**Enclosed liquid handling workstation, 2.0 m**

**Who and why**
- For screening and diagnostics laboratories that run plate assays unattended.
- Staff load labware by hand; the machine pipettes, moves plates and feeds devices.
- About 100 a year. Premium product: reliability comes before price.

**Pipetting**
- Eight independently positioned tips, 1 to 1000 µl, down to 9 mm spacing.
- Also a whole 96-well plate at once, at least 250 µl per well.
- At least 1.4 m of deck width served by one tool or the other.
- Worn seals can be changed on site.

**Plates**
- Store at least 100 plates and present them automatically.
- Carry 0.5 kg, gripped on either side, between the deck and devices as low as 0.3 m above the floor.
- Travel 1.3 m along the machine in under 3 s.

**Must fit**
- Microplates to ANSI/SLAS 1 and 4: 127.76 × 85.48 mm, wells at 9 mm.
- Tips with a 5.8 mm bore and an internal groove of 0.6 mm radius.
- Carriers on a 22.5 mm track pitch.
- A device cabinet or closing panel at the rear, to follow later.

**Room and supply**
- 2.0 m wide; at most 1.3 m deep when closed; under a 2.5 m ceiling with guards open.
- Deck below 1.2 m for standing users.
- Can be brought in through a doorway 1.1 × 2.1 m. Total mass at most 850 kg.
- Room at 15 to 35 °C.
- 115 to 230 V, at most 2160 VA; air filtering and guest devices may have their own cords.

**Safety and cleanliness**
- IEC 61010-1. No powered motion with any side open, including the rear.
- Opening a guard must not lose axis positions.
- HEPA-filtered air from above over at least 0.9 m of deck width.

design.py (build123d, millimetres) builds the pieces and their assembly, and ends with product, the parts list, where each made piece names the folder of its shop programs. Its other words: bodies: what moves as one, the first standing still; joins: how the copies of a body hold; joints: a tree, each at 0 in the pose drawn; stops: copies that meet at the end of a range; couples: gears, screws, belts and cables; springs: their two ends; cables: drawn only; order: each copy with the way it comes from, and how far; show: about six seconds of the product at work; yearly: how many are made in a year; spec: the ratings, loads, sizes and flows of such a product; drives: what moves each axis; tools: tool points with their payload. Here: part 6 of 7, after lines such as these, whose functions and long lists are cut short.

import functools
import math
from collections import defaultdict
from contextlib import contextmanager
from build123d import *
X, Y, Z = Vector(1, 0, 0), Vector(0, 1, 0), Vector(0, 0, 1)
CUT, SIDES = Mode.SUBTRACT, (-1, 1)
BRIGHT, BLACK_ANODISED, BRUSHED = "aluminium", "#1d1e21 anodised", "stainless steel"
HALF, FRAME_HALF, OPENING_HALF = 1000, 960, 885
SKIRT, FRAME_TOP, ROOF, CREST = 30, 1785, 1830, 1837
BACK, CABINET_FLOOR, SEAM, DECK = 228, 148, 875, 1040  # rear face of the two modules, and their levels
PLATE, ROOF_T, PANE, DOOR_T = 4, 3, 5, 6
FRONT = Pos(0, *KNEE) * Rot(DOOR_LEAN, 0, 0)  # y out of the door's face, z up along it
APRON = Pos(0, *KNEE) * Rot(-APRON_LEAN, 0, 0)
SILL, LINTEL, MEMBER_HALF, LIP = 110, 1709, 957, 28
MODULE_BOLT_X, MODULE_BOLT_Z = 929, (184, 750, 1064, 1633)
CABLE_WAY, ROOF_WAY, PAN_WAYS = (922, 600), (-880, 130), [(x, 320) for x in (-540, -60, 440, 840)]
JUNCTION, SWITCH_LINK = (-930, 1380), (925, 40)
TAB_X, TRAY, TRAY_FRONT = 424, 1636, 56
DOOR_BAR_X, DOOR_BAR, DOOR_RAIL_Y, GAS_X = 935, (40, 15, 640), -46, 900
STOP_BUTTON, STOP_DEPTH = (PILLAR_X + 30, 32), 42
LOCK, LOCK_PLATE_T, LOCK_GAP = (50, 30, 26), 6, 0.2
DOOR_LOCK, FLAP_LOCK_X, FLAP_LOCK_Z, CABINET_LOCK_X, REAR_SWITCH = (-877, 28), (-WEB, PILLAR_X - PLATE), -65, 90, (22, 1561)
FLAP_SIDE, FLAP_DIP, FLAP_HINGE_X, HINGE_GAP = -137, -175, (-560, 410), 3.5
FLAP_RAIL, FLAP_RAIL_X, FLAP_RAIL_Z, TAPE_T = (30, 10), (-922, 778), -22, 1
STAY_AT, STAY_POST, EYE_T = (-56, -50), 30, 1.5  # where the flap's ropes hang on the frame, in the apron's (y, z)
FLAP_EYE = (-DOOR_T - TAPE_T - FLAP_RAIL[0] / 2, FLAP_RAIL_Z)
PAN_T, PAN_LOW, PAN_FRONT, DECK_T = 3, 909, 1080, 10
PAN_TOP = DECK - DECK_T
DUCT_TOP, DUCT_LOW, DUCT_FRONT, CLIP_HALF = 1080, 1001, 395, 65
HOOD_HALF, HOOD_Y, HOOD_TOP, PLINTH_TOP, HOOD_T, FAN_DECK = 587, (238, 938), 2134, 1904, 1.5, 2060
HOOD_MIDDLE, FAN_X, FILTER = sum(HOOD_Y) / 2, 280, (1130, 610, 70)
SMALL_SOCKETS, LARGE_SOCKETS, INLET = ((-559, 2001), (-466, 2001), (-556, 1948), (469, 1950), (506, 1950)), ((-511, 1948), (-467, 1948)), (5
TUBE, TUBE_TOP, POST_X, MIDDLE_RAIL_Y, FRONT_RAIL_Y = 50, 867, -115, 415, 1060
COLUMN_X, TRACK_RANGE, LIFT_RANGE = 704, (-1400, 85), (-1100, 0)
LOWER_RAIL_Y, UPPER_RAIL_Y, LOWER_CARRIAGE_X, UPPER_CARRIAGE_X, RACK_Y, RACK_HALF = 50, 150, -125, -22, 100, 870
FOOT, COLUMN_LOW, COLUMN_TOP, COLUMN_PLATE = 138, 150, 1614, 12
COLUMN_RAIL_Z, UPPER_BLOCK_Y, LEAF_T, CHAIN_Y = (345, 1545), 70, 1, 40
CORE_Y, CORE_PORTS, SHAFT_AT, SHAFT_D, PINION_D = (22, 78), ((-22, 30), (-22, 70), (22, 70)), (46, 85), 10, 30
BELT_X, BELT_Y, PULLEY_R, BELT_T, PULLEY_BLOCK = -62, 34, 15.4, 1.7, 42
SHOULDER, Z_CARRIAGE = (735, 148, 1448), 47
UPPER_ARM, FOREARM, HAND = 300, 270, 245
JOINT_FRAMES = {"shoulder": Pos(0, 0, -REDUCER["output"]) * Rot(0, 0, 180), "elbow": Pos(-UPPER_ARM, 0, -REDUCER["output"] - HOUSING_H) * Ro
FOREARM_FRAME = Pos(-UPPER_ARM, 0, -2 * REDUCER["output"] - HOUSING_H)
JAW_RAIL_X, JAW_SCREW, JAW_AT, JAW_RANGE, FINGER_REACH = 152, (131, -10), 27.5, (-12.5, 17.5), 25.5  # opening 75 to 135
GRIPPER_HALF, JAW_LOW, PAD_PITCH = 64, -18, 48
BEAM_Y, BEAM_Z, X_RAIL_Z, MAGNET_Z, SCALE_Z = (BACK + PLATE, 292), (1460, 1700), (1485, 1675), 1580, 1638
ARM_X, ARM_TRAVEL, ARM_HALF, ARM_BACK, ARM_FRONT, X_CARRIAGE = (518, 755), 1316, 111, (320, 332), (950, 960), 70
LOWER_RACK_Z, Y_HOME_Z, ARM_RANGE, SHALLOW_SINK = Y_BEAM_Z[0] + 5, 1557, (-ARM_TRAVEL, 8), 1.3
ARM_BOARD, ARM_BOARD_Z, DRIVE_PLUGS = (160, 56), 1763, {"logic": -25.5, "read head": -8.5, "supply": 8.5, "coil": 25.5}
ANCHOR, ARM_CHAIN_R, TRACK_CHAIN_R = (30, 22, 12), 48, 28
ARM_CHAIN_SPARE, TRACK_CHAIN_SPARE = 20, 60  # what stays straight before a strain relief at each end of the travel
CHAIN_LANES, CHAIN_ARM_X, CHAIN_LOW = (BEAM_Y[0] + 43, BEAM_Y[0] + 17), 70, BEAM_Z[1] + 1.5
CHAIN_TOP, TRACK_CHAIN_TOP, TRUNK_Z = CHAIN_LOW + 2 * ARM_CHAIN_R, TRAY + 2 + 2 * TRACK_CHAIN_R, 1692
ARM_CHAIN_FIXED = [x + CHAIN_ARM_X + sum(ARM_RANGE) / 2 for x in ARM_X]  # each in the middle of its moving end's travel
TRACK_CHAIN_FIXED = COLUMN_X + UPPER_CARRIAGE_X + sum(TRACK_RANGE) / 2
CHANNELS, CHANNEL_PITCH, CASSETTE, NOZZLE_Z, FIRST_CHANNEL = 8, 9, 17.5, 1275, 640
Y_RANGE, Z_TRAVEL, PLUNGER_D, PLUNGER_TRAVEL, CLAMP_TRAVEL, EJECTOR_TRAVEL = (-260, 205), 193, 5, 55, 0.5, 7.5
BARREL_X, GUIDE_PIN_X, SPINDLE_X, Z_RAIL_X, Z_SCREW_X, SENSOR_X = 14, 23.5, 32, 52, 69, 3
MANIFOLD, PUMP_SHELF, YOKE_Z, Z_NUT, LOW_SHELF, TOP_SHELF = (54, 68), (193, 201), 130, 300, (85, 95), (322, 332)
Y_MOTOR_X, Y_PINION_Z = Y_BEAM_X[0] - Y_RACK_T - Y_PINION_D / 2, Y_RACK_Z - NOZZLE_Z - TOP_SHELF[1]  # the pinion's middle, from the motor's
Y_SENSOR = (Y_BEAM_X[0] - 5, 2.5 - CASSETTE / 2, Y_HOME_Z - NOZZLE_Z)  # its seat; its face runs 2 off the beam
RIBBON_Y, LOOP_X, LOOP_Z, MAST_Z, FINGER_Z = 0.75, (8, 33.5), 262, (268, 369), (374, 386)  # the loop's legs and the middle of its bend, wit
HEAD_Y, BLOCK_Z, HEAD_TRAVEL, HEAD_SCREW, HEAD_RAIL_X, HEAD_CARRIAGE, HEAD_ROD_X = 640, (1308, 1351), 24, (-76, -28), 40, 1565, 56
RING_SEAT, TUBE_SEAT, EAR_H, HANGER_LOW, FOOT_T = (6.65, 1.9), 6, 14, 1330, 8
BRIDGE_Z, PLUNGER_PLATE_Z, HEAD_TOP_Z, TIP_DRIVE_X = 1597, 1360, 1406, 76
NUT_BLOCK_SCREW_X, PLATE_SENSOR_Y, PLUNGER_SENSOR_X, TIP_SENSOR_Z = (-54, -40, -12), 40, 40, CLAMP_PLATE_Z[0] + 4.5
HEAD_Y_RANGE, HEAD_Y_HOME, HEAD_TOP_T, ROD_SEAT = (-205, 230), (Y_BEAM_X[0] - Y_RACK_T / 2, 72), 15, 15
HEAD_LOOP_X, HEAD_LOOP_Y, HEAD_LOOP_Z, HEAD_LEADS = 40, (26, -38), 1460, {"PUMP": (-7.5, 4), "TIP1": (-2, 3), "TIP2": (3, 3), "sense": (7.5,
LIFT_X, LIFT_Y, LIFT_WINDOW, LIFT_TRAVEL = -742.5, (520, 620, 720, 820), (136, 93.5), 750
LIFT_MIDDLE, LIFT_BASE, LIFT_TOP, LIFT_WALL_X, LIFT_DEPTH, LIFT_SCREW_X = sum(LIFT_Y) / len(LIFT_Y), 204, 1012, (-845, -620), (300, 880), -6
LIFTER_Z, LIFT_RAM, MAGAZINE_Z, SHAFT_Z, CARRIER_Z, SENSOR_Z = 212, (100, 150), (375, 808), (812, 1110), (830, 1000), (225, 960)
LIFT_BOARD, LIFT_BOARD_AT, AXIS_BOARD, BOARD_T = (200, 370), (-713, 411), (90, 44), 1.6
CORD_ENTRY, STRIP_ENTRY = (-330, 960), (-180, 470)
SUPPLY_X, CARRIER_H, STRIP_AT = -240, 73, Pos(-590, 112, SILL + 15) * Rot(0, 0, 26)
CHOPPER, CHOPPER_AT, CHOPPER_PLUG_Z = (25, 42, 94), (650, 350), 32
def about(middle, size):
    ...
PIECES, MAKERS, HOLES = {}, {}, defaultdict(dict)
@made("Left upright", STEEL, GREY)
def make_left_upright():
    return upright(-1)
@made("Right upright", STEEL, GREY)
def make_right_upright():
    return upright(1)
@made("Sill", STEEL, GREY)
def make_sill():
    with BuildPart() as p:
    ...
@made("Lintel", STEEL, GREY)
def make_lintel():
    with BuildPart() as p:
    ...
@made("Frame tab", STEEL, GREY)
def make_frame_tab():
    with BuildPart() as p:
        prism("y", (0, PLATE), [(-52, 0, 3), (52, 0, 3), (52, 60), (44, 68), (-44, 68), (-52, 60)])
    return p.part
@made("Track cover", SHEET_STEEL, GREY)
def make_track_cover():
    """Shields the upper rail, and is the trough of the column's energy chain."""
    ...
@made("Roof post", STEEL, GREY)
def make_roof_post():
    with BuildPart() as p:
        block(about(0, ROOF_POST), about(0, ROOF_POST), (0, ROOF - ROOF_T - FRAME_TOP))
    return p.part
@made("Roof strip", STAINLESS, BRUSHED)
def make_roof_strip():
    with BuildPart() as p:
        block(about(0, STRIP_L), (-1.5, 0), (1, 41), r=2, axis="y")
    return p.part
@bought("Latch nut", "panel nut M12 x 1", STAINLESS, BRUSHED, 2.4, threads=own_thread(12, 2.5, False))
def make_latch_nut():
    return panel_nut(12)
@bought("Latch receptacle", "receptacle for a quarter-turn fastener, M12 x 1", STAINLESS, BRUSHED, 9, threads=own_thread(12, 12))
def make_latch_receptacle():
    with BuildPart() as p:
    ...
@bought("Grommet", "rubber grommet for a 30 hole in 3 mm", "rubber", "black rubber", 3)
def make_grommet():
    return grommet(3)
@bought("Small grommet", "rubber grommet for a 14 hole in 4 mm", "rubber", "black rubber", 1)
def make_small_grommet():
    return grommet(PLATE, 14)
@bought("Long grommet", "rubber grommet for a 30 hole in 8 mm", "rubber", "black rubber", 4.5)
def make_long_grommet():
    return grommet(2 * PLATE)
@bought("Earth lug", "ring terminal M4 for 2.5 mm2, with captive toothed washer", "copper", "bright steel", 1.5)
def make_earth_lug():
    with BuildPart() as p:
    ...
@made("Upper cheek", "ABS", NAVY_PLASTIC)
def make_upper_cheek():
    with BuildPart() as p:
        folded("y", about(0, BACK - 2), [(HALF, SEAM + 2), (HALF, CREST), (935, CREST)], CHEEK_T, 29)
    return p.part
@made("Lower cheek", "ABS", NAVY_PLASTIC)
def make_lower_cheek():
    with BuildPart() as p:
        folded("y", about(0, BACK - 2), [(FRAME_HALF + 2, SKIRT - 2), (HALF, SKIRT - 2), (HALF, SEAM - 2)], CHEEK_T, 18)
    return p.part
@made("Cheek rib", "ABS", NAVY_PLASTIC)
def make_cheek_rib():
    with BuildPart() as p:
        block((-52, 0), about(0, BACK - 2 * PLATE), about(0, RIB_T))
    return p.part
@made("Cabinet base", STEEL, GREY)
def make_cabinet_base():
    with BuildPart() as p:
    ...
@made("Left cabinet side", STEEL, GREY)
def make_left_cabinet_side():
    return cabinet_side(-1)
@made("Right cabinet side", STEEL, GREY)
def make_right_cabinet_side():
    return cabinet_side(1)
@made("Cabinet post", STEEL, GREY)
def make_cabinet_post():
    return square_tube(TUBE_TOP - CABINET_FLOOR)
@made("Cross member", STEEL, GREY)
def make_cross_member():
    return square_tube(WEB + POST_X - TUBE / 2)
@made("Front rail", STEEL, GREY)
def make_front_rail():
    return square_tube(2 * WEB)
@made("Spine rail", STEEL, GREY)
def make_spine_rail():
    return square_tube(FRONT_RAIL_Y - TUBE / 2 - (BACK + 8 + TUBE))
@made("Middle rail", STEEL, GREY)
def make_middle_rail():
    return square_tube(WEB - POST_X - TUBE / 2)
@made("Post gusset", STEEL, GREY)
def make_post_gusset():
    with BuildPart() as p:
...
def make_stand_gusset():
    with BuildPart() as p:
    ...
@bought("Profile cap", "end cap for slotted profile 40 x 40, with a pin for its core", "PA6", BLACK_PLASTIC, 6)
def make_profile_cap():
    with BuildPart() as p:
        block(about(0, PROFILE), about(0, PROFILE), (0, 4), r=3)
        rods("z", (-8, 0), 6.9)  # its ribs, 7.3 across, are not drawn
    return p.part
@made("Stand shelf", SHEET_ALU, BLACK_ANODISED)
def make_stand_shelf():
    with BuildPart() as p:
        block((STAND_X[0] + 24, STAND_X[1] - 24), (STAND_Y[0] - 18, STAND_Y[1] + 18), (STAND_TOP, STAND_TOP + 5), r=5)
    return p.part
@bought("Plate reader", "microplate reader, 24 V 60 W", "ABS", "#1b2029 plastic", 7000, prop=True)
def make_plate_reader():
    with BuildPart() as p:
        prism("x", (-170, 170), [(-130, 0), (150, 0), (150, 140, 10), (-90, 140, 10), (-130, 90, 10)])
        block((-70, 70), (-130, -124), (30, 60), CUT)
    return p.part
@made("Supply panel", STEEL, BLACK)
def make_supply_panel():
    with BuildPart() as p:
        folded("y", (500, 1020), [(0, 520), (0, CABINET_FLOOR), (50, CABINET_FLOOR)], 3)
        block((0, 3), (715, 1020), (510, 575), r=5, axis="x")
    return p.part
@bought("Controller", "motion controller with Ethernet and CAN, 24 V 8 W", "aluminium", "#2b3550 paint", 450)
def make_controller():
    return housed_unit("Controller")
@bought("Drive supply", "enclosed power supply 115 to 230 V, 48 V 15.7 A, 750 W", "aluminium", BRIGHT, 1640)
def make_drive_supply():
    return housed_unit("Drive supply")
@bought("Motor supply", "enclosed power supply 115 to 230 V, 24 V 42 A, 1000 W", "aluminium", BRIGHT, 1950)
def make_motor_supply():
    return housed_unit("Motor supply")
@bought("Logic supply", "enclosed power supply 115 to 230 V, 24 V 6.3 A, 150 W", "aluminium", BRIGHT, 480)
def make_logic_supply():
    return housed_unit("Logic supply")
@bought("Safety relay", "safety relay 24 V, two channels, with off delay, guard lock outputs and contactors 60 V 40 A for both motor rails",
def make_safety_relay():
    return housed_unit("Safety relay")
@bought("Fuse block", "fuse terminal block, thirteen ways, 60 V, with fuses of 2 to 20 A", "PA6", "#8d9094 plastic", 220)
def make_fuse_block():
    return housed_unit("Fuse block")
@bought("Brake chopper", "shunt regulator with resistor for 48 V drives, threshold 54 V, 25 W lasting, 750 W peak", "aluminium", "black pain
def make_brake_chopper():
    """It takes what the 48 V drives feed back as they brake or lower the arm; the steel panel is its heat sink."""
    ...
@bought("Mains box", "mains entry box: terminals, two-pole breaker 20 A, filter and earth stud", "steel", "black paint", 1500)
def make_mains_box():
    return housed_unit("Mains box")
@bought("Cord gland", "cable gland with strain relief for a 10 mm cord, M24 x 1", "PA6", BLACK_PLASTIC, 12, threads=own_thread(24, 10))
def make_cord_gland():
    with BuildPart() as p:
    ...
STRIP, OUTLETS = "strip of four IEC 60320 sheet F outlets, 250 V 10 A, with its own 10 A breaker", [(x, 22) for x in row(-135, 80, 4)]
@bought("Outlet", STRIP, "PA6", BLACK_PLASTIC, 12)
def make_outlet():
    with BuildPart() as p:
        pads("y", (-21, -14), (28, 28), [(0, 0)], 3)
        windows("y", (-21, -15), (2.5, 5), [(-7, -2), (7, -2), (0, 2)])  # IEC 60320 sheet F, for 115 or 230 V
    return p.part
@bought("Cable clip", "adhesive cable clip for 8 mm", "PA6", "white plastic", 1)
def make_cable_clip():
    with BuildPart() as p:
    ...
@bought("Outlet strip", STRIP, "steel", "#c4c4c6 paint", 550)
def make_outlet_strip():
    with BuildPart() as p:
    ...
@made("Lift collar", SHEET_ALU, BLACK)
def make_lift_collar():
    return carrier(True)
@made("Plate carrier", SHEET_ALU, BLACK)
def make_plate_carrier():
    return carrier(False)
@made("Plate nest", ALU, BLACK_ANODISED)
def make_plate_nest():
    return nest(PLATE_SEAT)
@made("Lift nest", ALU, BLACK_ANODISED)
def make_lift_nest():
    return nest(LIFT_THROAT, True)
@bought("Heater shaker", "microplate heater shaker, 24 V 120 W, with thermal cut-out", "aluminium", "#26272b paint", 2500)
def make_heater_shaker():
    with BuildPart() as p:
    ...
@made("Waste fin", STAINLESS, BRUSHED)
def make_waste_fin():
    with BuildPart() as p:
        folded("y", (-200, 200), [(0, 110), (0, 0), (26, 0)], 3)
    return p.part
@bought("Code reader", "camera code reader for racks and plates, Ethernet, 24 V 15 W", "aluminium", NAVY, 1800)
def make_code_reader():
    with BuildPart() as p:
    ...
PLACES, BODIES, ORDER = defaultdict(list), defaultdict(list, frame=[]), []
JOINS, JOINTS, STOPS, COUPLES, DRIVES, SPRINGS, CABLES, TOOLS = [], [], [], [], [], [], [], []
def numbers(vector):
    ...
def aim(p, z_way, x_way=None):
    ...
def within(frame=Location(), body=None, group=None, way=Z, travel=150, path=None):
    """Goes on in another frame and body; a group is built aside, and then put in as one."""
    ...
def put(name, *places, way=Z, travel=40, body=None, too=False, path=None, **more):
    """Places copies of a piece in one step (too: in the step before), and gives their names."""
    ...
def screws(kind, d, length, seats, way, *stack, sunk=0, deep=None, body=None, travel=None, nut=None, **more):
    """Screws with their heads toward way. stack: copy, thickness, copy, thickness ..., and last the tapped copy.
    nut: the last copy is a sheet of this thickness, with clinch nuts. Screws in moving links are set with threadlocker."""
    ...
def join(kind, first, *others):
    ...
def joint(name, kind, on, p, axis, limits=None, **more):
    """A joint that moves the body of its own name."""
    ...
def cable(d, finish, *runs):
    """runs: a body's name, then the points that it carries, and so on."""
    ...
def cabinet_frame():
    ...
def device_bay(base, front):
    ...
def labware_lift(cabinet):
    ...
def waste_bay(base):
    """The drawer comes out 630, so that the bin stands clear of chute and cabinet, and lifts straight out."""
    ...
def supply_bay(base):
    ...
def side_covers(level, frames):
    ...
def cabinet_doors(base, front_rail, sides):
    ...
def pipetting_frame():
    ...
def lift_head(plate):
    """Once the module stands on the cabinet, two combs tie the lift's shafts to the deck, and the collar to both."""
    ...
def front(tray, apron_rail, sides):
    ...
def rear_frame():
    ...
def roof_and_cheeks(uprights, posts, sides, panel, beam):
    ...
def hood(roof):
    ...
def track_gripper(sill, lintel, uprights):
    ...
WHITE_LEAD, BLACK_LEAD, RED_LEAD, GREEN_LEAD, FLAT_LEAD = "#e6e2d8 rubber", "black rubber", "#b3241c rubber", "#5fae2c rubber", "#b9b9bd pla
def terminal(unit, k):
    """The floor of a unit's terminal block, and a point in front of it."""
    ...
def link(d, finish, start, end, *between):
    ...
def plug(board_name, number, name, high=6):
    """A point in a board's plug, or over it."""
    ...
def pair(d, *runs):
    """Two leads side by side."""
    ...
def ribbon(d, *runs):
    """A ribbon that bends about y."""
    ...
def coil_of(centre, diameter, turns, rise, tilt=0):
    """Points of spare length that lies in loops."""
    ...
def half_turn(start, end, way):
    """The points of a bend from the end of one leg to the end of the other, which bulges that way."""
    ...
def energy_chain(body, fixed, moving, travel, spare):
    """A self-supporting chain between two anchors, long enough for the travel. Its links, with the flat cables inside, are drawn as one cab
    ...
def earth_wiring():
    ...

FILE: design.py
def cabinet_wiring():
    lying = CABINET_FLOOR + 6
    cable(10, BLACK_LEAD, (-330, 700, 5), (-330, 900, 8), (*CORD_ENTRY, 70), (*CORD_ENTRY, 120), (*CORD_ENTRY, 170), (-345, 880, 215), (-320, 795, 195), *terminal("Mains box", 0)[::-1])
    link(7, BLACK_LEAD, ("Mains box", 1), ("Drive supply", 0), (-300, 780, 292), (-305, 715, 305))
    link(7, BLACK_LEAD, ("Mains box", 1), ("Motor supply", 2), (-316, 790, 300), (-316, 720, 480), (-290, 690, 550))
    link(7, BLACK_LEAD, ("Mains box", 1), ("Logic supply", 2), (-310, 780, 300), (-310, 500, 480))
    link(6, RED_LEAD, ("Drive supply", 1), ("Safety relay", 2), (-284, 660, 330))
    link(8, RED_LEAD, ("Motor supply", 0), ("Safety relay", 2), (-290, 680, 420), (-300, 625, 300))
    link(5, RED_LEAD, ("Motor supply", 1), ("Fuse block", 4), (-290, 660, 480), (-292, 490, 300))
    link(8, RED_LEAD, ("Safety relay", 1), ("Fuse block", 4), (-300, 620, 232), (-296, 520, 236))
    x, y, z = SUPPLY_X - CHOPPER[0], CHOPPER_AT[0], CHOPPER_AT[1] + CHOPPER_PLUG_Z
    cable(6, RED_LEAD, (x + 8, y, z), (x - 12, y, z), (-315, 635, 350), (-322, 612, 275), (-302, 608, 240), *terminal("Safety relay", 1)[::-1])
    link(5, RED_LEAD, ("Logic supply", 1), ("Fuse block", 3), (-284, 470, 420), (-284, 480, 250))
    link(4, RED_LEAD, ("Fuse block", 3), ("Controller", 3), (-272, 478, 240), (-272, 470, 370))
    link(4, RED_LEAD, ("Controller", 0), ("Safety relay", 0), *coil_of((-285, 430, 205), 80, 2, 6, 80), (-290, 560, 180))
    u, v = STRIP_ENTRY
    cable(10, BLACK_LEAD, (u, v + 260, 5), (u, v + 60, 8), (u, v, 70), (u, v, 120), (u, v, 170), (u - 15, v - 25, 205), (u - 55, v - 65, 175), (-290, 380, lying), (-360, 250, lying),
          "outlet strip", (STRIP_AT * Pos(190, 0, 32)).position)
    x, face = LIFT_BOARD_AT[0], LIFT_DEPTH[0] - 11
    link(4, WHITE_LEAD, ("Controller", 1), ("Fuse block", 0), (-266, 474, 280), (-266, 484, 195))  # the CAN bus joins each trunk here
    cable(6, WHITE_LEAD, *terminal("Fuse block", 0), (-330, 400, 260), (-350, 310, lying + 14), (-400, 265, lying + 3), (-490, 240, lying), (-740, 240, lying), *coil_of((-810, 262, 175), 70, 1, 8, 40),
          (-805, 262, 260), (-806, 272, 360), (x - 88, face - 12, 480), (x - 88, face, 500))
    for k, y in enumerate(LIFT_Y):
        u = x - 60 + 40 * k
        cable(4, WHITE_LEAD, (u, face, 236), (u, face - 14, 215), (u, face + 5, 178), (-720 - 8 * k, 400, 170), (-720 - 8 * k, y - 40, 170), (LIFT_SCREW_X - 21, y, 175))
    top, home = ((LIFT_WALL_X[0] + 15, LIFT_MIDDLE - 190, z) for z in SENSOR_Z[::-1])
    for u in (-25, -20, -15, -10, 48):  # a ribbon to the sensors that find the top plates, and a narrow one to those that find the lifters
        onward = [(-800, 400, 860), (top[0], 440, top[2]), top] if u < 0 else [(-790, 360, 700), (-812, 400, 300), (home[0], 450, home[2]), home]
        cable(4.5, FLAT_LEAD, (x + u, face, 585), (x + u, face - 4, 615), (x + u, face + 4.5, 660), (x + u, face + 4.5, 755), (x + u, face + 20, 778), *onward)
    cable(14, "#c9ced2 clear", (-600, 600, 880), (-600, 600, 600), (-590, 600, 400), (-540, 600, 325), (-460, 600, 305))  # a drain hose, left unconnected
    cable(5, WHITE_LEAD, *terminal("Controller", 2), (-220, 440, 260), (-100, 520, 200), *coil_of((190, 540, 182), 190, 2, 5), (290, 420, 500), (416, 450, 600), (600, 470, 650), (606, 515, 652))

def deck_wiring():
    """Everything that rises from the cabinet through the pan into the rear duct."""
    duct, side = PAN_TOP + 14, OPENING_HALF + 35
    cable(9, GREEN_LEAD, *terminal("Controller", 2), (-350, 400, 225), (-345, 300, 165), *coil_of((-172, 205, 176), 130, 2, 8, 50), (-225, 222, 246), (-141, 215, 366), (-135, 222, 482),
          (-167, 250, 642), (-193, 300, 800), (-150, 325, 900), (-60, 320, 980), (-60, 320, duct - 8), (0, 330, duct + 6), (440, 350, duct), (488, DUCT_FRONT - 26, 1066),
          (490, DUCT_FRONT - 20, 1094), (474, 500, 1098), (414, 540, 1120), (340, 560, 1080), (380, 606, 1057))
    for k, (name, x, y, fixed) in enumerate(zip(("channel arm", "head arm"), ARM_X, CHAIN_LANES, ARM_CHAIN_FIXED)):
        cable(10, BLACK_LEAD, *terminal("Fuse block", 1 + k), (-320, 480, 200), (-200, 260, 330), (-160, 226, 570 + 12 * k), (-100, 224, 612 + 12 * k), (136, 224, 640 + 12 * k), (252, 230, 733),
              (430, 250, 864), (434.5 + 11 * k, 320, 960), (434.5 + 11 * k, 320, duct - 8), (500, 300 + 20 * k, duct + 6), (side - 50, 300 + 20 * k, duct), (side, 324 + 12 * k, 1110),
              (side, 324 + 12 * k, 1660), (side - 20, y + 20, 1735), (820, y, 1710), (fixed + ANCHOR[0] / 2, y, CHAIN_LOW + ANCHOR[2] / 2))
        energy_chain(name, (fixed, y, CHAIN_LOW), (x + CHAIN_ARM_X, y, CHAIN_TOP), ARM_RANGE, ARM_CHAIN_SPARE)
    cable(8, BLACK_LEAD, (430, 250, 864), (480, 255, 850), (561, 300, 717), (686, 380, 599), (690, 490, 580))
    cable(5, BLACK_LEAD, *terminal("Fuse block", 2), (-310, 470, 300), (-330, 400, 600), (-540, 320, 900), (-540, 320, duct - 8), (-505, 355, duct + 12), (-490, DUCT_FRONT - 24, 1085), (-510, 440, 1090), (-530, 500, 1065))
    (bx, bz), (dx, dz) = STOP_BUTTON, DOOR_LOCK
    button, behind, light, door_lock = ((FRONT * Pos(p)).position for p in ((bx, -STOP_DEPTH, bz), (bx, -STOP_DEPTH - 30, bz - 6), (600, DOOR_RAIL_Y - PLATE - 18, 420), (dx + 12, DOOR_RAIL_Y + 10, dz - 12)))
    flap_locks = [(APRON * Pos(x - s * LOCK[2] / 2, -DOOR_T - LOCK_PLATE_T - LOCK_GAP - LOCK[1], FLAP_LOCK_Z)).position for s, x in zip(SIDES, FLAP_LOCK_X)]
    rising = [(-300, 480, 300), (-200, 330, 780), (-60, 330, 790), (780, 320, 880), (840, 320, 960), (840, 320, duct - 8), (side - 20, 335, duct + 10), (side, 420, DECK + 8), (side, 960, DECK + 8)]
    cable(4, BLACK_LEAD, *terminal("Safety relay", 0), *rising, (870, 1040, 1130), behind, button)
    cable(4, BLACK_LEAD, *terminal("Controller", 3), *rising[1:], (side, 1040, 1200), (side, 1010, 1540), (800, 1030, 1565), light)
    y, z, inner, outer = FRONT_RAIL_Y + 2, TUBE_TOP - TUBE - LOCK[2] / 2, *about(CABINET_LOCK_X, LOCK[0])
    low = CABINET_FLOOR + LOCK[2] / 2
    cable(5, BLACK_LEAD, *terminal("Safety relay", 0), (-325, 660, 200), (-325, 800, 300), (-325, 990, 260), (-260, 1040, 190), (-outer - 30, y, low), (-outer, y, low))
    cable(5, BLACK_LEAD, (-inner, y, low), (-45, 1028, low), (45, 1028, low), (inner, y, low))
    cable(5, BLACK_LEAD, (outer, y, low), (outer + 22, 1044, low + 6), (80, 1020, 200), (20, 1034, 280), (-20, 1034, 700), (-outer - 20, 1024, 770), (-outer - 20, y, z), (-outer, y, z))
    cable(5, BLACK_LEAD, (-inner, y, z), (-45, 1028, z), (45, 1028, z), (inner, y, z))
    cable(5, BLACK_LEAD, (outer, y, z), (outer + 25, 1024, 812), (120, 1022, 900), (0, PAN_FRONT + 7, 965), (-880, PAN_FRONT + 7, 1005), (-940, PAN_FRONT + 7, 1045), (-943, 1078, 1095), flap_locks[0])
    cable(5, BLACK_LEAD, flap_locks[0], (-935, 1076, 1100), (-880, 1080, 1118), (-845, 1094, 1150), (-848, 1108, 1170), door_lock)
    cable(5, BLACK_LEAD, button, behind, (826, 1064, 1160), (800, 1070, 1125), flap_locks[1])
    web = OPENING_HALF + PLATE + 6
    cable(4, BLACK_LEAD, *terminal("Safety relay", 0), (-310, 440, 400), (-210, 320, 780), (-300, 292, 830), (-870, 292, 830), (-910, 284, 660), (-918, 268, 600), (-916, 245, 595), (-916, 226, 595), (-916, 200, 595), (-912, 175, 660),
          (-912, 175, 1280), (JUNCTION[0], 186, JUNCTION[1] - 30), (JUNCTION[0], BACK - PLATE - 10, JUNCTION[1] - 27))
    cable(4, BLACK_LEAD, (JUNCTION[0], BACK - PLATE - 10, JUNCTION[1] + 27), (JUNCTION[0], 186, JUNCTION[1] + 30), (-935, 150, 1500), (-web, REAR_SWITCH[0], 1515), (-web, REAR_SWITCH[0], REAR_SWITCH[1] - 18))
    (x, y), low = SWITCH_LINK, LINTEL + PLATE + 3
    rising = [(web, REAR_SWITCH[0], REAR_SWITCH[1] + 18), (x, y, 1650), (x, y, LINTEL - 20), (x, y, LINTEL), (x, y, low + 14), (x - 24, y + 4, low + 26), (x - 60, y + 6, low + 6), (x - 90, y + 6, low)]
    cable(4, BLACK_LEAD, *[(-u, v, w) for u, v, w in rising], *rising[::-1])


def hood_wiring():
    rear = HOOD_Y[0]
    for s in SIDES:
        cable(6, BLACK_LEAD, (INLET[0], rear + 24, INLET[1]), (INLET[0] - 10, rear + 90, 1945), (s * FAN_X + 40, HOOD_MIDDLE - 30, 1940), (s * FAN_X, HOOD_MIDDLE, FAN_DECK - 77))
    (x1, z1), (x2, z2) = SMALL_SOCKETS[0], LARGE_SOCKETS[0]
    cable(5, WHITE_LEAD, (x1, rear - 4, z1), (x1 - 6, rear - 34, z1 - 15), (x1 - 12, rear - 30, 1920), (x1 + 10, rear - 40, 1860), (-700, 170, ROOF + 3), (-860, 135, ROOF + 14), (-882, 132, ROOF - 20))
    cable(5, WHITE_LEAD, (x2, rear - 8, z2), (x2 - 8, rear - 40, z2 + 8), (x1 + 4, rear - 36, z2 + 14), (SMALL_SOCKETS[2][0], rear - 4, z2))
    cable(5, BLACK_LEAD, (254, 125, ROOF + 16), (200, 120, ROOF + 8), (-5, 120, ROOF + 12), (-121, 120, 1886), (-238, 120, 1878), (-386, 120, 1884), (-525, 120, 1850), (-769, 120, 1846),
          (-900, 120, 1868), (-935, 122, 1852), (-890, 128, ROOF + 10), (-878, 128, ROOF - 20))
    cable(5, BLACK_LEAD, (489, 125, ROOF + 16), (540, 130, ROOF + 6), (560, 185, ROOF + 20), (520, rear - 34, 1930), (SMALL_SOCKETS[4][0], rear - 4, SMALL_SOCKETS[4][1]))


def flap_stays():
    """Two wire ropes, which hang behind the shut flap and are taut when it has opened 90 degrees."""
    hinge = Vector(0, -DOOR_T / 2, FLAP_DIP)
    opened = (Pos(hinge) * Rot(-90, 0, 0) * Pos(Vector(0, *FLAP_EYE) - hinge)).position
    r = 7
    bend = (STAY_AT[1] + FLAP_EYE[1] + math.pi * r - (opened - Vector(0, *STAY_AT)).length) / 2
    with within(APRON):
        for s, wall, end in zip(SIDES, FLAP_LOCK_X, FLAP_RAIL_X):
            x, onward = wall - s * (STAY_POST + EYE_T / 2), end + s * EYE_T / 2
            cable(2, BRUSHED, (x, STAY_AT[0], STAY_AT[1] - 14), *half_turn((x, FLAP_EYE[0] - 2 * r, bend), (onward, FLAP_EYE[0], bend), -Z), "flap", (onward, FLAP_EYE[0], FLAP_EYE[1] - 14))


def y_loop(d, arm, start, x, levels, body, y, travel, *end):
    """A ribbon from the arm's board that rolls as its channel or head moves; the lower leg is longer than half the travel toward the bend."""
    top, low = levels
    bend = y + travel / 2 + 3  # at the end of the travel it stays behind the roof beam
    cable(d, FLAT_LEAD, arm, *start, (x, ARM_BACK[1] + 60, top), *half_turn((x, bend, top), (x, bend, low), Y), body, (x, y, low), *end)


def z_loop(k, body):
    """The way of the k-th of three nested ribbons: through the fixed clamp, round the loop, and over the mast's clamp down onto the pump."""
    fixed, moving, back, top = LOOP_X[0] + k - 1, LOOP_X[1] - k + 1, LOOP_X[1] + 4 + k, MAST_Z[1]
    return [(fixed, RIBBON_Y, FINGER_Z[1] + 2), (fixed, RIBBON_Y, FINGER_Z[0]), body, *half_turn((fixed, RIBBON_Y, LOOP_Z), (moving, RIBBON_Y, LOOP_Z), -Z),
            *half_turn((moving, RIBBON_Y, top), (back, RIBBON_Y, top), Z)[::2], (back, RIBBON_Y, MAST_Z[0])]


def arm_wiring():
    face = ARM_BACK[1]
    for number, (name, x, lane) in enumerate(zip(("channel arm", "head arm"), ARM_X, CHAIN_LANES), 1):
        with within(Pos(x, 0, 0), body=name):
            on_board, on_drive = functools.partial(plug, "Arm board", number), {key: (u, face + 14, 1713) for key, u in DRIVE_PLUGS.items()}
            for key, level in (("coil", MAGNET_Z + 27), ("read head", SCALE_Z + 7)):
                u = DRIVE_PLUGS[key]
                cable(3, BLACK_LEAD, on_drive[key], (u, face + 4, 1726), (u, face - 18, 1720), (u, face - 20, 1690), (u, face - 20, level))
            end, high = CHAIN_ARM_X + ANCHOR[0] / 2, CHAIN_TOP + ANCHOR[2] / 2
            for k, (d, *goal) in enumerate(((5, on_board("motor supply", 24), on_board("motor supply")), (4, on_board("logic", 22), on_board("logic")),
                                            (4, (60, face + 26, 1722), (DRIVE_PLUGS["supply"] + 4, face + 18, 1726), on_drive["supply"]))):
                cable(d, BLACK_LEAD, (end, lane + 5 - 5 * k, high), (end + 12 + 4 * k, lane + 22, high), (end + 10 + 4 * k, face + 5, high - 4), (end + 4 + 4 * k, face + 26, 1770 - 12 * k), *goal)
            cable(3, BLACK_LEAD, on_board("drive"), on_board("drive", 20), (DRIVE_PLUGS["logic"], face + 20, 1726), on_drive["logic"])
    for k in range(1, CHANNELS + 1):
        channel_wiring(k)
    head_wiring()


def channel_wiring(k):
    s, y, y_body, z_body = 1 - 2 * (k % 2), FIRST_CHANNEL + CHANNEL_PITCH * (k - 1), f"channel {k} y", f"channel {k} z"
    on_board = functools.partial(plug, "Channel board", (k + 1) // 2 + CHANNELS // 2 * (s > 0))
    with within(Pos(ARM_X[0], 0, 0)):
        outlet = functools.partial(plug, "Arm board", 1, (k - 1) // 2 + CHANNELS // 2 * (s < 0))
        x = outlet()[0] - 4
        y_loop(1, "channel arm", (outlet(), outlet(20)), x, (1798, 1768), y_body, y + 14, Y_RANGE[1], (x, y + 3, 1752), on_board("bus"))
    with within(Pos(ARM_X[0], y, NOZZLE_Z) * Rot(0, 0, 90 - 90 * s), body=y_body):
        motor_top, under = TOP_SHELF[1] + 56, TOP_SHELF[0] - 1.5
        cable(2.5, BLACK_LEAD, (Z_SCREW_X, 2, motor_top), on_board("Z"))
        cable(2.5, BLACK_LEAD, (Y_MOTOR_X, 2, motor_top), on_board("Y"))
        pair(1, on_board("brake"), (30, 7.5, 430), (55, 7.5, 405), (Z_SCREW_X - 4, 5, motor_top))
        cable(1, BLACK_LEAD, on_board("home"), (55, 6, 415), (55, 6, under + 5), (Z_SCREW_X - 5, 6, under))
        cable(1, BLACK_LEAD, on_board("home"), (57, 4, 415), (57, -3.5, under + 6), (62, -3.5, under - 1), (77, -4.5, under - 3), (79, -4.8, 294), (83.5, -5, 288), (89.5, -5, 288), Vector(Y_SENSOR) + (1.5, 1.2, 4))
        sensor, beside = (SENSOR_X, 0, MANIFOLD[1] + 12), [(38, 7, 252), (20, 7, 238), (6.5, 7, 215), (6.5, 7, 132)]
        ribbon(0.5, on_board("PUMP"), (34, 6, 392), (14, 3, 391), *z_loop(2, z_body), (SPINDLE_X + 4, 0, PUMP_SHELF[1] + 42))
        ribbon(0.5, on_board("TIP"), (13, 4, 394), *z_loop(1, z_body), *beside, (14, 7, 123), (26, 7, 122), (SPINDLE_X, 5, MANIFOLD[1] + ACTUATOR_L))
        ribbon(0.5, on_board("sense"), (60, 7.5, 446), (14, 7, 436), (7, 3, 405), *z_loop(0, z_body), *[(u - 1, v - 1, w) for u, v, w in beside], (SENSOR_X, 0, 100), sensor)
        pair(0.6, z_body, sensor, (SENSOR_X + 2, 4, 100), (8, 7.5, 118), (14, 8, 126), (38, 7.5, 126), (40.5, 2.5, YOKE_Z + 2))  # the plunger's home sensor, from the end of the sense ribbon
        cable(0.8, RED_LEAD, z_body, sensor, (-3, 0, 84), (-5.5, 0, 70), (-5.5, 0, 55), (-1.5, 0, MANIFOLD[0] - 1.5))  # the level probe's lead, to the air tube


def head_wiring():
    with within(Pos(ARM_X[1], 0, 0)):
        outlet, inlet = functools.partial(plug, "Arm board", 2, "head"), functools.partial(plug, "Head board", 1, "bus")
        y_loop(2, "head arm", (outlet(), outlet(24)), 22, (1770, 1690), "head y", HEAD_Y + 35, HEAD_Y_RANGE[1], inlet(45), inlet())
    with within(Pos(ARM_X[1], HEAD_Y, 0), body="head y"):
        on_board, top = functools.partial(plug, "Head board", 1), BRIDGE_Z + 17
        cable(4, BLACK_LEAD, on_board("Z"), on_board("Z", 22), (-36, -42, top + 26), (HEAD_SCREW[0] + 21, HEAD_SCREW[1], top + 24))
        pair(1, on_board("brake"), on_board("brake", 25), (-20, -20, top + 32), (HEAD_SCREW[0] + 21, HEAD_SCREW[1] + 6, top + 28))
        cable(3, BLACK_LEAD, on_board("Y"), (-25, -55, top + 44), (60, -15, top + 62), (78, -4, top + 62), (Y_MOTOR_X, 0, top + 49))
        cable(1, BLACK_LEAD, on_board("home"), on_board("home", 20), (5, 16, top + 6), (12, 22, BRIDGE_Z + 2), (14, 34, BRIDGE_Z - 2), (70, HEAD_Y_HOME[1], BRIDGE_Z - 2),
              (HEAD_Y_HOME[0] - 4, HEAD_Y_HOME[1], BRIDGE_Z - 1.5))
        cable(1, BLACK_LEAD, on_board("home"), on_board("home", 18), (-15, 12, top + 6), (-15, 14, BRIDGE_Z), (-15, 0, BRIDGE_Z - 2), (-15, -45.5, BRIDGE_Z - 1.5))
        (fixed, moving), over, actuator_top = HEAD_LOOP_Y, HEAD_CARRIAGE + 20, BLOCK_Z[0] + EAR_H + HEAD_CLAMP_L
        ends = {"PUMP": [(29, -38, over - 2), (17, -36, over + 3), (6, -30, over - 10), (2, -30, 1470), (0, -21, 1445)],
                "TIP1": [(36, -34, over), (18, -24, over + 4), (-5, -10, over - 5), (-60, 5, 1545), (-TIP_DRIVE_X, 8, 1510), (-TIP_DRIVE_X, 0, actuator_top)],
                "TIP2": [(46, -38, over), (62, -34, over + 1), (74, -20, 1560), (TIP_DRIVE_X, 0, 1430), (TIP_DRIVE_X, 0, actuator_top)],
                "sense": [(50, -38, over - 6), (57, -33, over - 8), (57, -10, 1540), (57, 34, 1470), (44, 40, 1410)]}
        for name, (u, d) in HEAD_LEADS.items():  # each hangs in a loop between the bridge's clamp and the head's
            x = HEAD_LOOP_X + u
            cable(d, BLACK_LEAD, on_board(name), on_board(name, 24), (x, fixed - 10, top + 18), (x, fixed, BRIDGE_Z + 12), (x, fixed, BRIDGE_Z - 5),
                  "head z", *half_turn((x, fixed, HEAD_LOOP_Z), (x, moving, HEAD_LOOP_Z), -Z), (x, moving, HEAD_CARRIAGE + 6), *ends[name])
        x, edge = PLUNGER_SENSOR_X, PLATE_SENSOR_Y + 2.5
        cable(1, BLACK_LEAD, "head z", ends["sense"][-1], (x, 45.2, 1398), (x, 45.2, 1380), (x, 45.2, PLUNGER_PLATE_Z - 1), (x, edge, BLOCK_Z[1] + 4.5))  # the plungers' home sensor
        cable(1, BLACK_LEAD, "head z", ends["sense"][-1], (10, 45.2, 1385), (0, 45.2, 1360), (0, 45.2, 1320), (0, 45.2, NOZZLE_Z + TIP_SENSOR_Z), (0, edge, NOZZLE_Z + TIP_SENSOR_Z - 1.5))  # the tip plate's


def gripper_wiring():
    fixed, clipped, low = TRACK_CHAIN_FIXED, PLATE + 5.2, TRAY + 2 + ANCHOR[2] / 2
    on_column, in_arm, in_forearm = (functools.partial(plug, *which) for which in (("Terminal board", 1), ("Axis board", 1), ("Axis board", 2)))
    cable(8, WHITE_LEAD, *terminal("Fuse block", 2), (-300, 450, 400), (-200, 310, 800), (-205, 292, 865), (-250, 261, TUBE_TOP + 5), (-840, 261, TUBE_TOP + 5), (-875, 300, 850),
          (-915, 290, 660), (-922, 250, 602), (-922, 200, 600), (-922, 150, 660), (-922, 120, 1380), (-895, 90, 1440), (-868, 72, 1490), (-868, 68, 1660), (-856, 42, 1686), (-826, 13, TRUNK_Z), (-790, clipped, TRUNK_Z),
          (fixed + 40, clipped, TRUNK_Z), (fixed + 75, 16, 1678), (fixed + 78, 32, 1657), (fixed + 50, CHAIN_Y, low), (fixed + ANCHOR[0] / 2, CHAIN_Y, low))
    with within(Pos(COLUMN_X, 0, 0), body="track x"):
        high = TRACK_CHAIN_TOP + ANCHOR[2] / 2
        energy_chain("track x", (fixed - COLUMN_X, CHAIN_Y, TRAY + 2), (UPPER_CARRIAGE_X, CHAIN_Y, TRACK_CHAIN_TOP), TRACK_RANGE, TRACK_CHAIN_SPARE)
        cable(6, BLACK_LEAD, (UPPER_CARRIAGE_X + ANCHOR[0] / 2, CHAIN_Y, high), (8, 48, high - 3), (12, 70, 1682), (4, 92, 1668), (-50, 96, 1664), on_column("bus", 20), on_column("bus"))
        cable(5, BLACK_LEAD, on_column("SECOND"), on_column("SECOND", 22), (-50, 195, 1662), (10, 205, 1690), (SHAFT_AT[0], SHAFT_AT[1] + 110, 1692))
        cable(5, BLACK_LEAD, on_column("FIRST"), on_column("FIRST", 22), (-86, 196, 1650), (-75, 210, 1615), (BELT_X, 205, COLUMN_TOP - PULLEY_BLOCK + 19))
        x, y, z = SHOULDER[0] - COLUMN_X, *SHOULDER[1:]
        cable(4, BLACK_LEAD, on_column("onward"), (-75, 100, 1655), (-98, 80, 1645), (-100, 75, 1615), (-100, 72, 1530), (-70, 56, 1440), (-70, 56, 900), "track z", (-70, 72, 880), (-70, 88, 900), (-70, 88, 1440), (-68, 110, 1485),
              (-40, y, 1505), (x - 14, y, 1495), (x, y, z + 20), (x, y, z - 10), "shoulder", (x, y, z - 90), (x - 12, y, z - 102), (x - 62, y, z - 102), (x - 85, y + 10, z - 80), in_arm("bus", 16), in_arm("bus"))
    with within(Pos(*SHOULDER), body="shoulder"):
        for frame, name in zip(JOINT_FRAMES.values(), ("FIRST", "SECOND")):
            with within(frame):
                cable(3, RED_LEAD, (24, 0, -42), (36, 0, -38), (70, -2, -38), in_arm(name, 20), in_arm(name))
                pair(1.5, (25, 0, -66), (28, -3, -79), (62, -6, -79), (90, -8, -62), in_arm(name, 16), in_arm(name))
        cable(4, BLACK_LEAD, in_arm("onward"), in_arm("onward", 24), (-215, 0, -28), (-238, 4, -12), (-288, 0, -12), (-UPPER_ARM, 0, -25), "elbow", (-UPPER_ARM, 0, -115), (-288, 0, -128), (-255, 0, -128), in_forearm("bus"))
        with within(FOREARM_FRAME, body="elbow"):
            cable(3, BLACK_LEAD, in_forearm("FIRST"), in_forearm("FIRST", 14), (160, 12, -14), (180, 10, -22))
            cable(2.5, BLACK_LEAD, in_forearm("SECOND"), in_forearm("SECOND", 13), (165, -19, -8), (235, -19, -4), (FOREARM - 8, -2, -3.8), (FOREARM, 0, -12), "wrist", (FOREARM, 0, -38), (FOREARM - 9, 0, -46),
                  (FOREARM - 92, 0, -48), (FOREARM - 105, -14, -49), (FOREARM - 106, -GRIPPER_HALF - 13, -49), (FOREARM - 119, -GRIPPER_HALF - 32, -49), (FOREARM - JAW_SCREW[0], -GRIPPER_HALF - 20, -49))


def workstation():
    with within(group="cabinet"):
        base, front_rail, cabinet_sides = cabinet_frame()
        side_covers("Lower", cabinet_sides)
        device_bay(base, front_rail)
        labware_lift(base)
        waste_bay(base)
        supply_bay(base)
    cabinet_doors(base, front_rail, cabinet_sides)
    with within(group="pipetting module", travel=820):
        tray, left_plate, beam, apron_rail, module_sides, under_roof = pipetting_frame()
        side_covers("Upper", module_sides)
        front(tray, apron_rail, module_sides)
    for s in SIDES:
        screws("Cap", 8, 16, [(s * 925, y, SEAM - PLATE) for y in (330, 660, 980)], -Z, cabinet_sides[s], PLATE, module_sides[s], nut=PLATE, path=(-Z * 90, -X * s * 55))
    lift_head(left_plate)
    with within(group="track gripper", way=-Y):
        sill, lintel, uprights, posts = rear_frame()
        track_gripper(sill, lintel, uprights)
    for s in SIDES:
        *low, top = [(s * MODULE_BOLT_X, BACK - PLATE, z) for z in MODULE_BOLT_Z]
        for seat in low:
            screws("Cap", 8, 16, [seat], -Y, uprights[s], PLATE, (cabinet_sides if seat[2] < SEAM else module_sides)[s], nut=PLATE)
        screws("Cap", 8, 16, [top], -Y, uprights[s], PLATE, module_sides[s], PLATE, beam, deep=8)
    join("snap", cabinet_sides[-1], put("Long grommet", aim((-CABLE_WAY[0], BACK - PLATE, CABLE_WAY[1]), -Y, X), way=-Y, travel=15))
    hood(roof_and_cheeks(uprights, posts, module_sides, *under_roof))
    strip = put("Outlet strip", STRIP_AT, body="outlet strip")  # it lies loose on rail and rack, and is lifted out before the track runs
    join("press", strip, *put("Outlet", *[STRIP_AT * Pos(x, 0, z) for x, z in OUTLETS], body="outlet strip", too=True))  # snap-in as sold
    joint("outlet strip", "slide", "frame", STRIP_AT.position, Z, (0, 100), loose=True)


workstation()
for wiring in (earth_wiring, cabinet_wiring, deck_wiring, hood_wiring, flap_stays, arm_wiring, gripper_wiring):
    wiring()

def copies(name):
    piece = MAKERS[name]()
    return [place * piece for place in PLACES[name]]


if __name__ == "__main__":
    assembly = Compound(children=[
        *copies("Cabinet base"),  # Cabinet base
        *copies("Cabinet post"),  # Cabinet post
        *copies("Spine rail"),  # Spine rail
        *copies("Front rail"),  # Front rail
        *copies("Cross member"),  # Cross member
        *copies("Middle rail"),  # Middle rail
        *copies("Post gusset"),  # Post gusset
        *copies("Left cabinet side"),  # Left cabinet side
        *copies("Right cabinet side"),  # Right cabinet side
        *copies("Cable clip"),  # Cable clip
        *copies("Cord gland"),  # Cord gland
        *copies("Large panel nut"),  # Large panel nut
        *copies("Base rib"),  # Base rib
        *copies("Castor pad"),  # Castor pad
        *copies("Castor fork"),  # Castor fork
        *copies("Castor wheel"),  # Castor wheel
        *copies("Cabinet window"),  # Cabinet window
        *copies("Left lower surround"),  # Left lower surround
        *copies("Surround block"),  # Surround block
        *copies("Right lower surround"),  # Right lower surround
        *copies("Cabinet floor"),  # Cabinet floor
        *copies("Inner post"),  # Inner post
        *copies("Slide outer"),  # Slide outer
        *copies("Slide inner"),  # Slide inner
        *copies("Device plate"),  # Device plate
        *copies("Stand cross"),  # Stand cross
        *copies("Stand side"),  # Stand side
        *copies("Stand post"),  # Stand post
        *copies("Profile cap"),  # Profile cap
        *copies("Stand shelf"),  # Stand shelf
        *copies("Stand gusset"),  # Stand gusset
        *copies("Clinch nut M6"),  # Clinch nut M6
        *copies("Plate reader"),  # Plate reader
        *copies("Lift base"),  # Lift base
        *copies("Slide wall"),  # Slide wall
        *copies("Rail wall"),  # Rail wall
        *copies("Telescope outer"),  # Telescope outer
        *copies("Telescope middle"),  # Telescope middle
        *copies("Telescope inner"),  # Telescope inner
        *copies("Sensor strip"),  # Sensor strip
        *copies("Lift rail"),  # Lift rail
        *copies("Carriage 12"),  # Carriage 12
        *copies("Lift motor"),  # Lift motor
        *copies("Lift motor shaft"),  # Lift motor shaft
        *copies("Lift screw"),  # Lift screw
        *copies("Lifter"),  # Lifter
        *copies("Lift ram"),  # Lift ram
        *copies("Lift nut"),  # Lift nut
        *copies("Lift cap"),  # Lift cap
        *copies("Lift bush"),  # Lift bush
        *copies("Magazine"),  # Magazine
        *copies("Magazine floor"),  # Magazine floor
        *copies("Stack guide"),  # Stack guide
        *copies("Guide carrier"),  # Guide carrier
        *copies("Shaft guide"),  # Shaft guide
        *copies("Lift tie"),  # Lift tie
        *copies("Lift back"),  # Lift back
        *copies("Board spacer"),  # Board spacer
        *copies("Lift board"),  # Lift board
        *copies("Ribbon guard"),  # Ribbon guard
        *copies("Waste cradle"),  # Waste cradle
        *copies("Waste drawer"),  # Waste drawer
        *copies("Waste bin"),  # Waste bin
        *copies("Supply panel"),  # Supply panel
        *copies("Controller"),  # Controller
        *copies("Safety relay"),  # Safety relay
        *copies("Mains box"),  # Mains box
        *copies("Brake chopper"),  # Brake chopper
        *copies("Drive supply"),  # Drive supply
        *copies("Motor supply"),  # Motor supply
        *copies("Logic supply"),  # Logic supply
        *copies("Fuse block"),  # Fuse block
        *copies("Earth lug"),  # Earth lug
        *copies("Cabinet front"),  # Cabinet front
        *copies("Guard lock"),  # Guard lock
        *copies("Hinge base"),  # Hinge base
        *copies("Hinge leaf"),  # Hinge leaf
        *copies("Cabinet door"),  # Cabinet door
        *copies("Lock plate"),  # Lock plate
        *copies("Handle"),  # Handle
        *copies("Deck pan"),  # Deck pan
        *copies("Waste chute"),  # Waste chute
        *copies("Grommet"),  # Grommet
        *copies("Clinch nut M4"),  # Clinch nut M4
        *copies("Left deck plate"),  # Left deck plate
        *copies("Clinch nut M5"),  # Clinch nut M5
        *copies("Countersunk screw M5x16"),  # Countersunk screw M5x16
        *copies("Left duct cover"),  # Left duct cover
        *copies("Right deck plate"),  # Right deck plate
        *copies("Right duct cover"),  # Right duct cover
        *copies("Loading tray"),  # Loading tray
        *copies("Deck rib"),  # Deck rib
        *copies("Deck jack"),  # Deck jack
        *copies("Jack nut"),  # Jack nut
        *copies("Track comb"),  # Track comb
        *copies("Track guide"),  # Track guide
        *copies("Duct clip"),  # Duct clip
        *copies("Plate carrier"),  # Plate carrier
        *copies("Plate nest"),  # Plate nest
        *copies("Clinch nut M3"),  # Clinch nut M3
        *copies("Heater shaker"),  # Heater shaker
        *copies("Code reader"),  # Code reader
        *copies("Waste fin"),  # Waste fin
        *copies("X beam"),  # X beam
        *copies("Beam rail"),  # Beam rail
        *copies("Magnet track"),  # Magnet track
        *copies("Scale tape"),  # Scale tape
        *copies("Cable tray"),  # Cable tray
        *copies("Chain anchor"),  # Chain anchor
        *copies("Y beam"),  # Y beam
        *copies("Y rack"),  # Y rack
        *copies("Y rail"),  # Y rail
        *copies("Carriage 5"),  # Carriage 5
        *copies("Channel frame"),  # Channel frame
        *copies("Channel rail"),  # Channel rail
        *copies("Carriage 7"),  # Carriage 7
        *copies("Screw bush"),  # Screw bush
        *copies("Pump body"),  # Pump body
        *copies("Clamp actuator"),  # Clamp actuator
        *copies("Clamp rod"),  # Clamp rod
        *copies("Pressure sensor"),  # Pressure sensor
        *copies("Barrel"),  # Barrel
        *copies("Plunger seal"),  # Plunger seal
        *copies("Plunger bush"),  # Plunger bush
        *copies("Plunger yoke"),  # Plunger yoke
        *copies("Plunger"),  # Plunger
        *copies("Pump motor"),  # Pump motor
        *copies("Pump screw"),  # Pump screw
        *copies("Pump nut"),  # Pump nut
        *copies("Home sensor"),  # Home sensor
        *copies("Ribbon mast"),  # Ribbon mast
        *copies("Ribbon clamp"),  # Ribbon clamp
        *copies("Nozzle insulator"),  # Nozzle insulator
        *copies("Air tube"),  # Air tube
        *copies("Clamp yoke"),  # Clamp yoke
        *copies("Guide pin"),  # Guide pin
        *copies("Squeeze tube"),  # Squeeze tube
        *copies("Ejector spring"),  # Ejector spring
        *copies("Ejector"),  # Ejector
        *copies("Squeeze ring"),  # Squeeze ring
        *copies("Tip ring"),  # Tip ring
        *copies("Nozzle stud"),  # Nozzle stud
        *copies("Z motor"),  # Z motor
        *copies("Z screw"),  # Z screw
        *copies("Z nut"),  # Z nut
        *copies("Y motor"),  # Y motor
        *copies("Y motor shaft"),  # Y motor shaft
        *copies("Y pinion"),  # Y pinion
        *copies("Y coupling"),  # Y coupling
        *copies("Lower Y pinion"),  # Lower Y pinion
        *copies("Y shaft"),  # Y shaft
        *copies("Ribbon finger"),  # Ribbon finger
        *copies("Channel board"),  # Channel board
        *copies("Arm back"),  # Arm back
        *copies("Carriage 15"),  # Carriage 15
        *copies("Motor coil"),  # Motor coil
        *copies("Read head"),  # Read head
        *copies("Servo drive"),  # Servo drive
        *copies("Short chain arm"),  # Short chain arm
        *copies("Arm board"),  # Arm board
        *copies("Arm front"),  # Arm front
        *copies("Arm side cover"),  # Arm side cover
        *copies("Arm front cover"),  # Arm front cover
        *copies("Arm bumper"),  # Arm bumper
        *copies("Head hanger"),  # Head hanger
        *copies("Head rail"),  # Head rail
        *copies("Cylinder block"),  # Cylinder block
        *copies("Head clamp actuator"),  # Head clamp actuator
        *copies("Head clamp rod"),  # Head clamp rod
        *copies("Head tube"),  # Head tube
        *copies("Clamp plate"),  # Clamp plate
        *copies("Plate spring"),  # Plate spring
        *copies("Tip plate"),  # Tip plate
        *copies("Shoulder screw"),  # Shoulder screw
        *copies("Head rod"),  # Head rod
        *copies("Head ring"),  # Head ring
        *copies("Seal plate"),  # Seal plate
        *copies("Plunger plate"),  # Plunger plate
        *copies("Head plunger"),  # Head plunger
        *copies("Head top"),  # Head top
        *copies("Plate motor"),  # Plate motor
        *copies("Plate screw"),  # Plate screw
        *copies("Head back"),  # Head back
        *copies("Head nut block"),  # Head nut block
        *copies("Head cover"),  # Head cover
        *copies("Lead clamp"),  # Lead clamp
        *copies("Head nut"),  # Head nut
        *copies("Head bridge"),  # Head bridge
        *copies("Head motor"),  # Head motor
        *copies("Head screw"),  # Head screw
        *copies("Head screw foot"),  # Head screw foot
        *copies("Head board"),  # Head board
        *copies("Chain arm"),  # Chain arm
        *copies("Beam stop"),  # Beam stop
        *copies("Apron rail"),  # Apron rail
        *copies("Roof beam"),  # Roof beam
        *copies("Left side frame"),  # Left side frame
        *copies("Right side frame"),  # Right side frame
        *copies("Rear panel"),  # Rear panel
        *copies("Panel fixing"),  # Panel fixing
        *copies("Side window"),  # Side window
        *copies("Left upper surround"),  # Left upper surround
        *copies("Port window"),  # Port window
        *copies("Port frame"),  # Port frame
        *copies("Port cover"),  # Port cover
        *copies("Right upper surround"),  # Right upper surround
        *copies("Lock bracket"),  # Lock bracket
        *copies("Stay post"),  # Stay post
        *copies("Stay eye"),  # Stay eye
        *copies("Apron"),  # Apron
        *copies("Panel sleeve"),  # Panel sleeve
        *copies("Loading flap"),  # Loading flap
        *copies("Flap tape"),  # Flap tape
        *copies("Flap rail"),  # Flap rail
        *copies("Door lock"),  # Door lock
        *copies("Front header"),  # Front header
        *copies("Status light"),  # Status light
        *copies("Door rail"),  # Door rail
        *copies("Door bar"),  # Door bar
        *copies("Gas spring tube"),  # Gas spring tube
        *copies("Gas spring rod"),  # Gas spring rod
        *copies("Door spacer"),  # Door spacer
        *copies("Door cross bar"),  # Door cross bar
        *copies("Door stile"),  # Door stile
        *copies("Door pane"),  # Door pane
        *copies("Corner pillar"),  # Corner pillar
        *copies("Pillar spacer"),  # Pillar spacer
        *copies("Stop button"),  # Stop button
        *copies("Button nut"),  # Button nut
        *copies("Pillar shim"),  # Pillar shim
        *copies("Clinch nut M8"),  # Clinch nut M8
        *copies("Guide comb"),  # Guide comb
        *copies("Lift collar"),  # Lift collar
        *copies("Lift nest"),  # Lift nest
        *copies("Sill"),  # Sill
        *copies("Lintel"),  # Lintel
        *copies("Left upright"),  # Left upright
        *copies("Right upright"),  # Right upright
        *copies("Roof post"),  # Roof post
        *copies("Small grommet"),  # Small grommet
        *copies("Junction block"),  # Junction block
        *copies("Latch receptacle"),  # Latch receptacle
        *copies("Latch nut"),  # Latch nut
        *copies("Guard switch"),  # Guard switch
        *copies("Frame tab"),  # Frame tab
        *copies("Roof strip"),  # Roof strip
        *copies("Long rail"),  # Long rail
        *copies("Track rack"),  # Track rack
        *copies("Buffer"),  # Buffer
        *copies("Column core"),  # Column core
        *copies("Column rail"),  # Column rail
        *copies("Column stop"),  # Column stop
        *copies("Column foot"),  # Column foot
        *copies("Pulley block"),  # Pulley block
        *copies("Idler axle"),  # Idler axle
        *copies("Idler"),  # Idler
        *copies("Column head"),  # Column head
        *copies("Column motor"),  # Column motor
        *copies("Column motor shaft"),  # Column motor shaft
        *copies("Column pulley"),  # Column pulley
        *copies("Column belt"),  # Column belt
        *copies("Shoulder bracket"),  # Shoulder bracket
        *copies("Belt arm"),  # Belt arm
        *copies("Belt clamp"),  # Belt clamp
        *copies("Column cover"),  # Column cover
        *copies("Belt guide"),  # Belt guide
        *copies("Shaft bearing outer"),  # Shaft bearing outer
        *copies("Shaft bearing inner"),  # Shaft bearing inner
        *copies("Track motor"),  # Track motor
        *copies("Track motor output"),  # Track motor output
        *copies("Terminal board"),  # Terminal board
        *copies("Upper block"),  # Upper block
        *copies("Guide leaf"),  # Guide leaf
        *copies("Anchor spacer"),  # Anchor spacer
        *copies("Track pinion"),  # Track pinion
        *copies("Track shaft"),  # Track shaft
        *copies("Joint housing"),  # Joint housing
        *copies("Joint stator"),  # Joint stator
        *copies("Encoder head"),  # Encoder head
        *copies("Reducer housing"),  # Reducer housing
        *copies("Reducer output"),  # Reducer output
        *copies("Reducer input"),  # Reducer input
        *copies("Rotor hub"),  # Rotor hub
        *copies("Joint rotor"),  # Joint rotor
        *copies("Encoder ring"),  # Encoder ring
        *copies("Cable tube"),  # Cable tube
        *copies("Arm side"),  # Arm side
        *copies("Axis board"),  # Axis board
        *copies("Arm lid"),  # Arm lid
        *copies("Forearm"),  # Forearm
        *copies("Wrist bearing outer"),  # Wrist bearing outer
        *copies("Wrist bearing inner"),  # Wrist bearing inner
        *copies("Wrist shaft"),  # Wrist shaft
        *copies("Wrist pulley"),  # Wrist pulley
        *copies("Wrist motor"),  # Wrist motor
        *copies("Wrist motor shaft"),  # Wrist motor shaft
        *copies("Wrist pinion"),  # Wrist pinion
        *copies("Wrist belt"),  # Wrist belt
        *copies("Forearm cover"),  # Forearm cover
        *copies("Gripper body"),  # Gripper body
        *copies("Cable bush"),  # Cable bush
        *copies("Jaw rail"),  # Jaw rail
        *copies("Carriage 9"),  # Carriage 9
        *copies("Jaw"),  # Jaw
        *copies("Finger"),  # Finger
        *copies("Grip pad"),  # Grip pad
        *copies("Jaw motor"),  # Jaw motor
        *copies("Jaw screw"),  # Jaw screw
        *copies("Jaw nut"),  # Jaw nut
        *copies("Track cover"),  # Track cover
        *copies("Long grommet"),  # Long grommet
        *copies("Roof"),  # Roof
        *copies("Lower cheek"),  # Lower cheek
        *copies("Cheek rib"),  # Cheek rib
        *copies("Upper cheek"),  # Upper cheek
        *copies("Hood plinth"),  # Hood plinth
        *copies("Main filter"),  # Main filter
        *copies("Fan deck"),  # Fan deck
        *copies("Hood fan"),  # Hood fan
        *copies("Prefilter"),  # Prefilter
        *copies("Hood shell"),  # Hood shell
        *copies("Small socket"),  # Small socket
        *copies("Small panel nut"),  # Small panel nut
        *copies("Large socket"),  # Large socket
        *copies("Mains inlet"),  # Mains inlet
        *copies("Hood end"),  # Hood end
        *copies("Power brick"),  # Power brick
        *copies("Outlet strip"),  # Outlet strip
        *copies("Outlet"),  # Outlet
        *copies("Button screw M2.5x6"),  # Button screw M2.5x6
        *copies("Button screw M3x10"),  # Button screw M3x10
        *copies("Button screw M3x12"),  # Button screw M3x12
        *copies("Button screw M3x14"),  # Button screw M3x14
        *copies("Button screw M3x16"),  # Button screw M3x16
        *copies("Button screw M3x18"),  # Button screw M3x18
        *copies("Button screw M3x20"),  # Button screw M3x20
        *copies("Button screw M3x5"),  # Button screw M3x5
        *copies("Button screw M3x6"),  # Button screw M3x6
        *copies("Button screw M3x8"),  # Button screw M3x8
        *copies("Button screw M4x10"),  # Button screw M4x10
        *copies("Button screw M4x12"),  # Button screw M4x12
        *copies("Button screw M4x14"),  # Button screw M4x14
        *copies("Button screw M4x16"),  # Button screw M4x16
        *copies("Button screw M4x20"),  # Button screw M4x20
        *copies("Button screw M4x30"),  # Button screw M4x30
        *copies("Button screw M4x6"),  # Button screw M4x6
        *copies("Button screw M4x8"),  # Button screw M4x8
        *copies("Button screw M5x10"),  # Button screw M5x10
        *copies("Button screw M5x12"),  # Button screw M5x12
        *copies("Button screw M5x16"),  # Button screw M5x16
        *copies("Button screw M5x25"),  # Button screw M5x25
        *copies("Button screw M5x30"),  # Button screw M5x30
        *copies("Button screw M5x35"),  # Button screw M5x35
        *copies("Button screw M5x8"),  # Button screw M5x8
        *copies("Button screw M6x12"),  # Button screw M6x12
        *copies("Button screw M8x25"),  # Button screw M8x25
        *copies("Cap screw M1.6x6"),  # Cap screw M1.6x6
        *copies("Cap screw M2x10"),  # Cap screw M2x10
        *copies("Cap screw M2x5"),  # Cap screw M2x5
        *copies("Cap screw M2x6"),  # Cap screw M2x6
        *copies("Cap screw M3x10"),  # Cap screw M3x10
        *copies("Cap screw M3x14"),  # Cap screw M3x14
        *copies("Cap screw M3x18"),  # Cap screw M3x18
        *copies("Cap screw M3x20"),  # Cap screw M3x20
        *copies("Cap screw M3x35"),  # Cap screw M3x35
        *copies("Cap screw M3x6"),  # Cap screw M3x6
        *copies("Cap screw M3x8"),  # Cap screw M3x8
        *copies("Cap screw M4x10"),  # Cap screw M4x10
        *copies("Cap screw M4x12"),  # Cap screw M4x12
        *copies("Cap screw M4x14"),  # Cap screw M4x14
        *copies("Cap screw M4x16"),  # Cap screw M4x16
        *copies("Cap screw M4x18"),  # Cap screw M4x18
        *copies("Cap screw M4x20"),  # Cap screw M4x20
        *copies("Cap screw M4x25"),  # Cap screw M4x25
        *copies("Cap screw M4x5"),  # Cap screw M4x5
        *copies("Cap screw M4x50"),  # Cap screw M4x50
        *copies("Cap screw M4x65"),  # Cap screw M4x65
        *copies("Cap screw M4x8"),  # Cap screw M4x8
        *copies("Cap screw M5x16"),  # Cap screw M5x16
        *copies("Cap screw M5x20"),  # Cap screw M5x20
        *copies("Cap screw M5x25"),  # Cap screw M5x25
        *copies("Cap screw M5x30"),  # Cap screw M5x30
        *copies("Cap screw M5x35"),  # Cap screw M5x35
        *copies("Cap screw M6x12"),  # Cap screw M6x12
        *copies("Cap screw M6x14"),  # Cap screw M6x14
        *copies("Cap screw M6x20"),  # Cap screw M6x20
        *copies("Cap screw M8x16"),  # Cap screw M8x16
        *copies("Cap screw M8x20"),  # Cap screw M8x20
        *copies("Cap screw M8x55"),  # Cap screw M8x55
        *copies("Set screw M2x2"),  # Set screw M2x2
        *copies("Set screw M2x3"),  # Set screw M2x3
        *copies("Set screw M3x3"),  # Set screw M3x3
        *copies("Set screw M3x5"),  # Set screw M3x5
        *copies("Set screw M3x6"),  # Set screw M3x6
        *copies("Set screw M5x5"),  # Set screw M5x5
    ])


def tapped(name):
    """A bought unit's threads: its own, and those that the assembly plan screws into."""
    holes = [{"male": False, "d": h["d"], "pitch": h["pitch"], "from": numbers(h["at"]), "to": numbers(h["at"] + h["way"] * h["depth"])} for h in HOLES[name].values() if h["pitch"]]
    threads = PIECES[name].get("threads", []) + holes
    return {"threads": threads} if threads and "bought" in PIECES[name] else {}


def every_channel(**moves):
    return {joint_name.format(k): value for joint_name, value in zip(("channel {} y", "channel {} z", "plunger {}"), moves.values()) for k in range(1, CHANNELS + 1)}


product = {
    "name": "Liquid handling workstation with rear track gripper",
    "yearly": 100,
    "pieces": {name: {**PIECES[name], **tapped(name)} for name in PLACES},
    "bodies": dict(BODIES), "joins": JOINS, "joints": JOINTS, "stops": STOPS, "couples": COUPLES, "drives": DRIVES,
    "springs": SPRINGS, "tools": TOOLS, "order": ORDER,
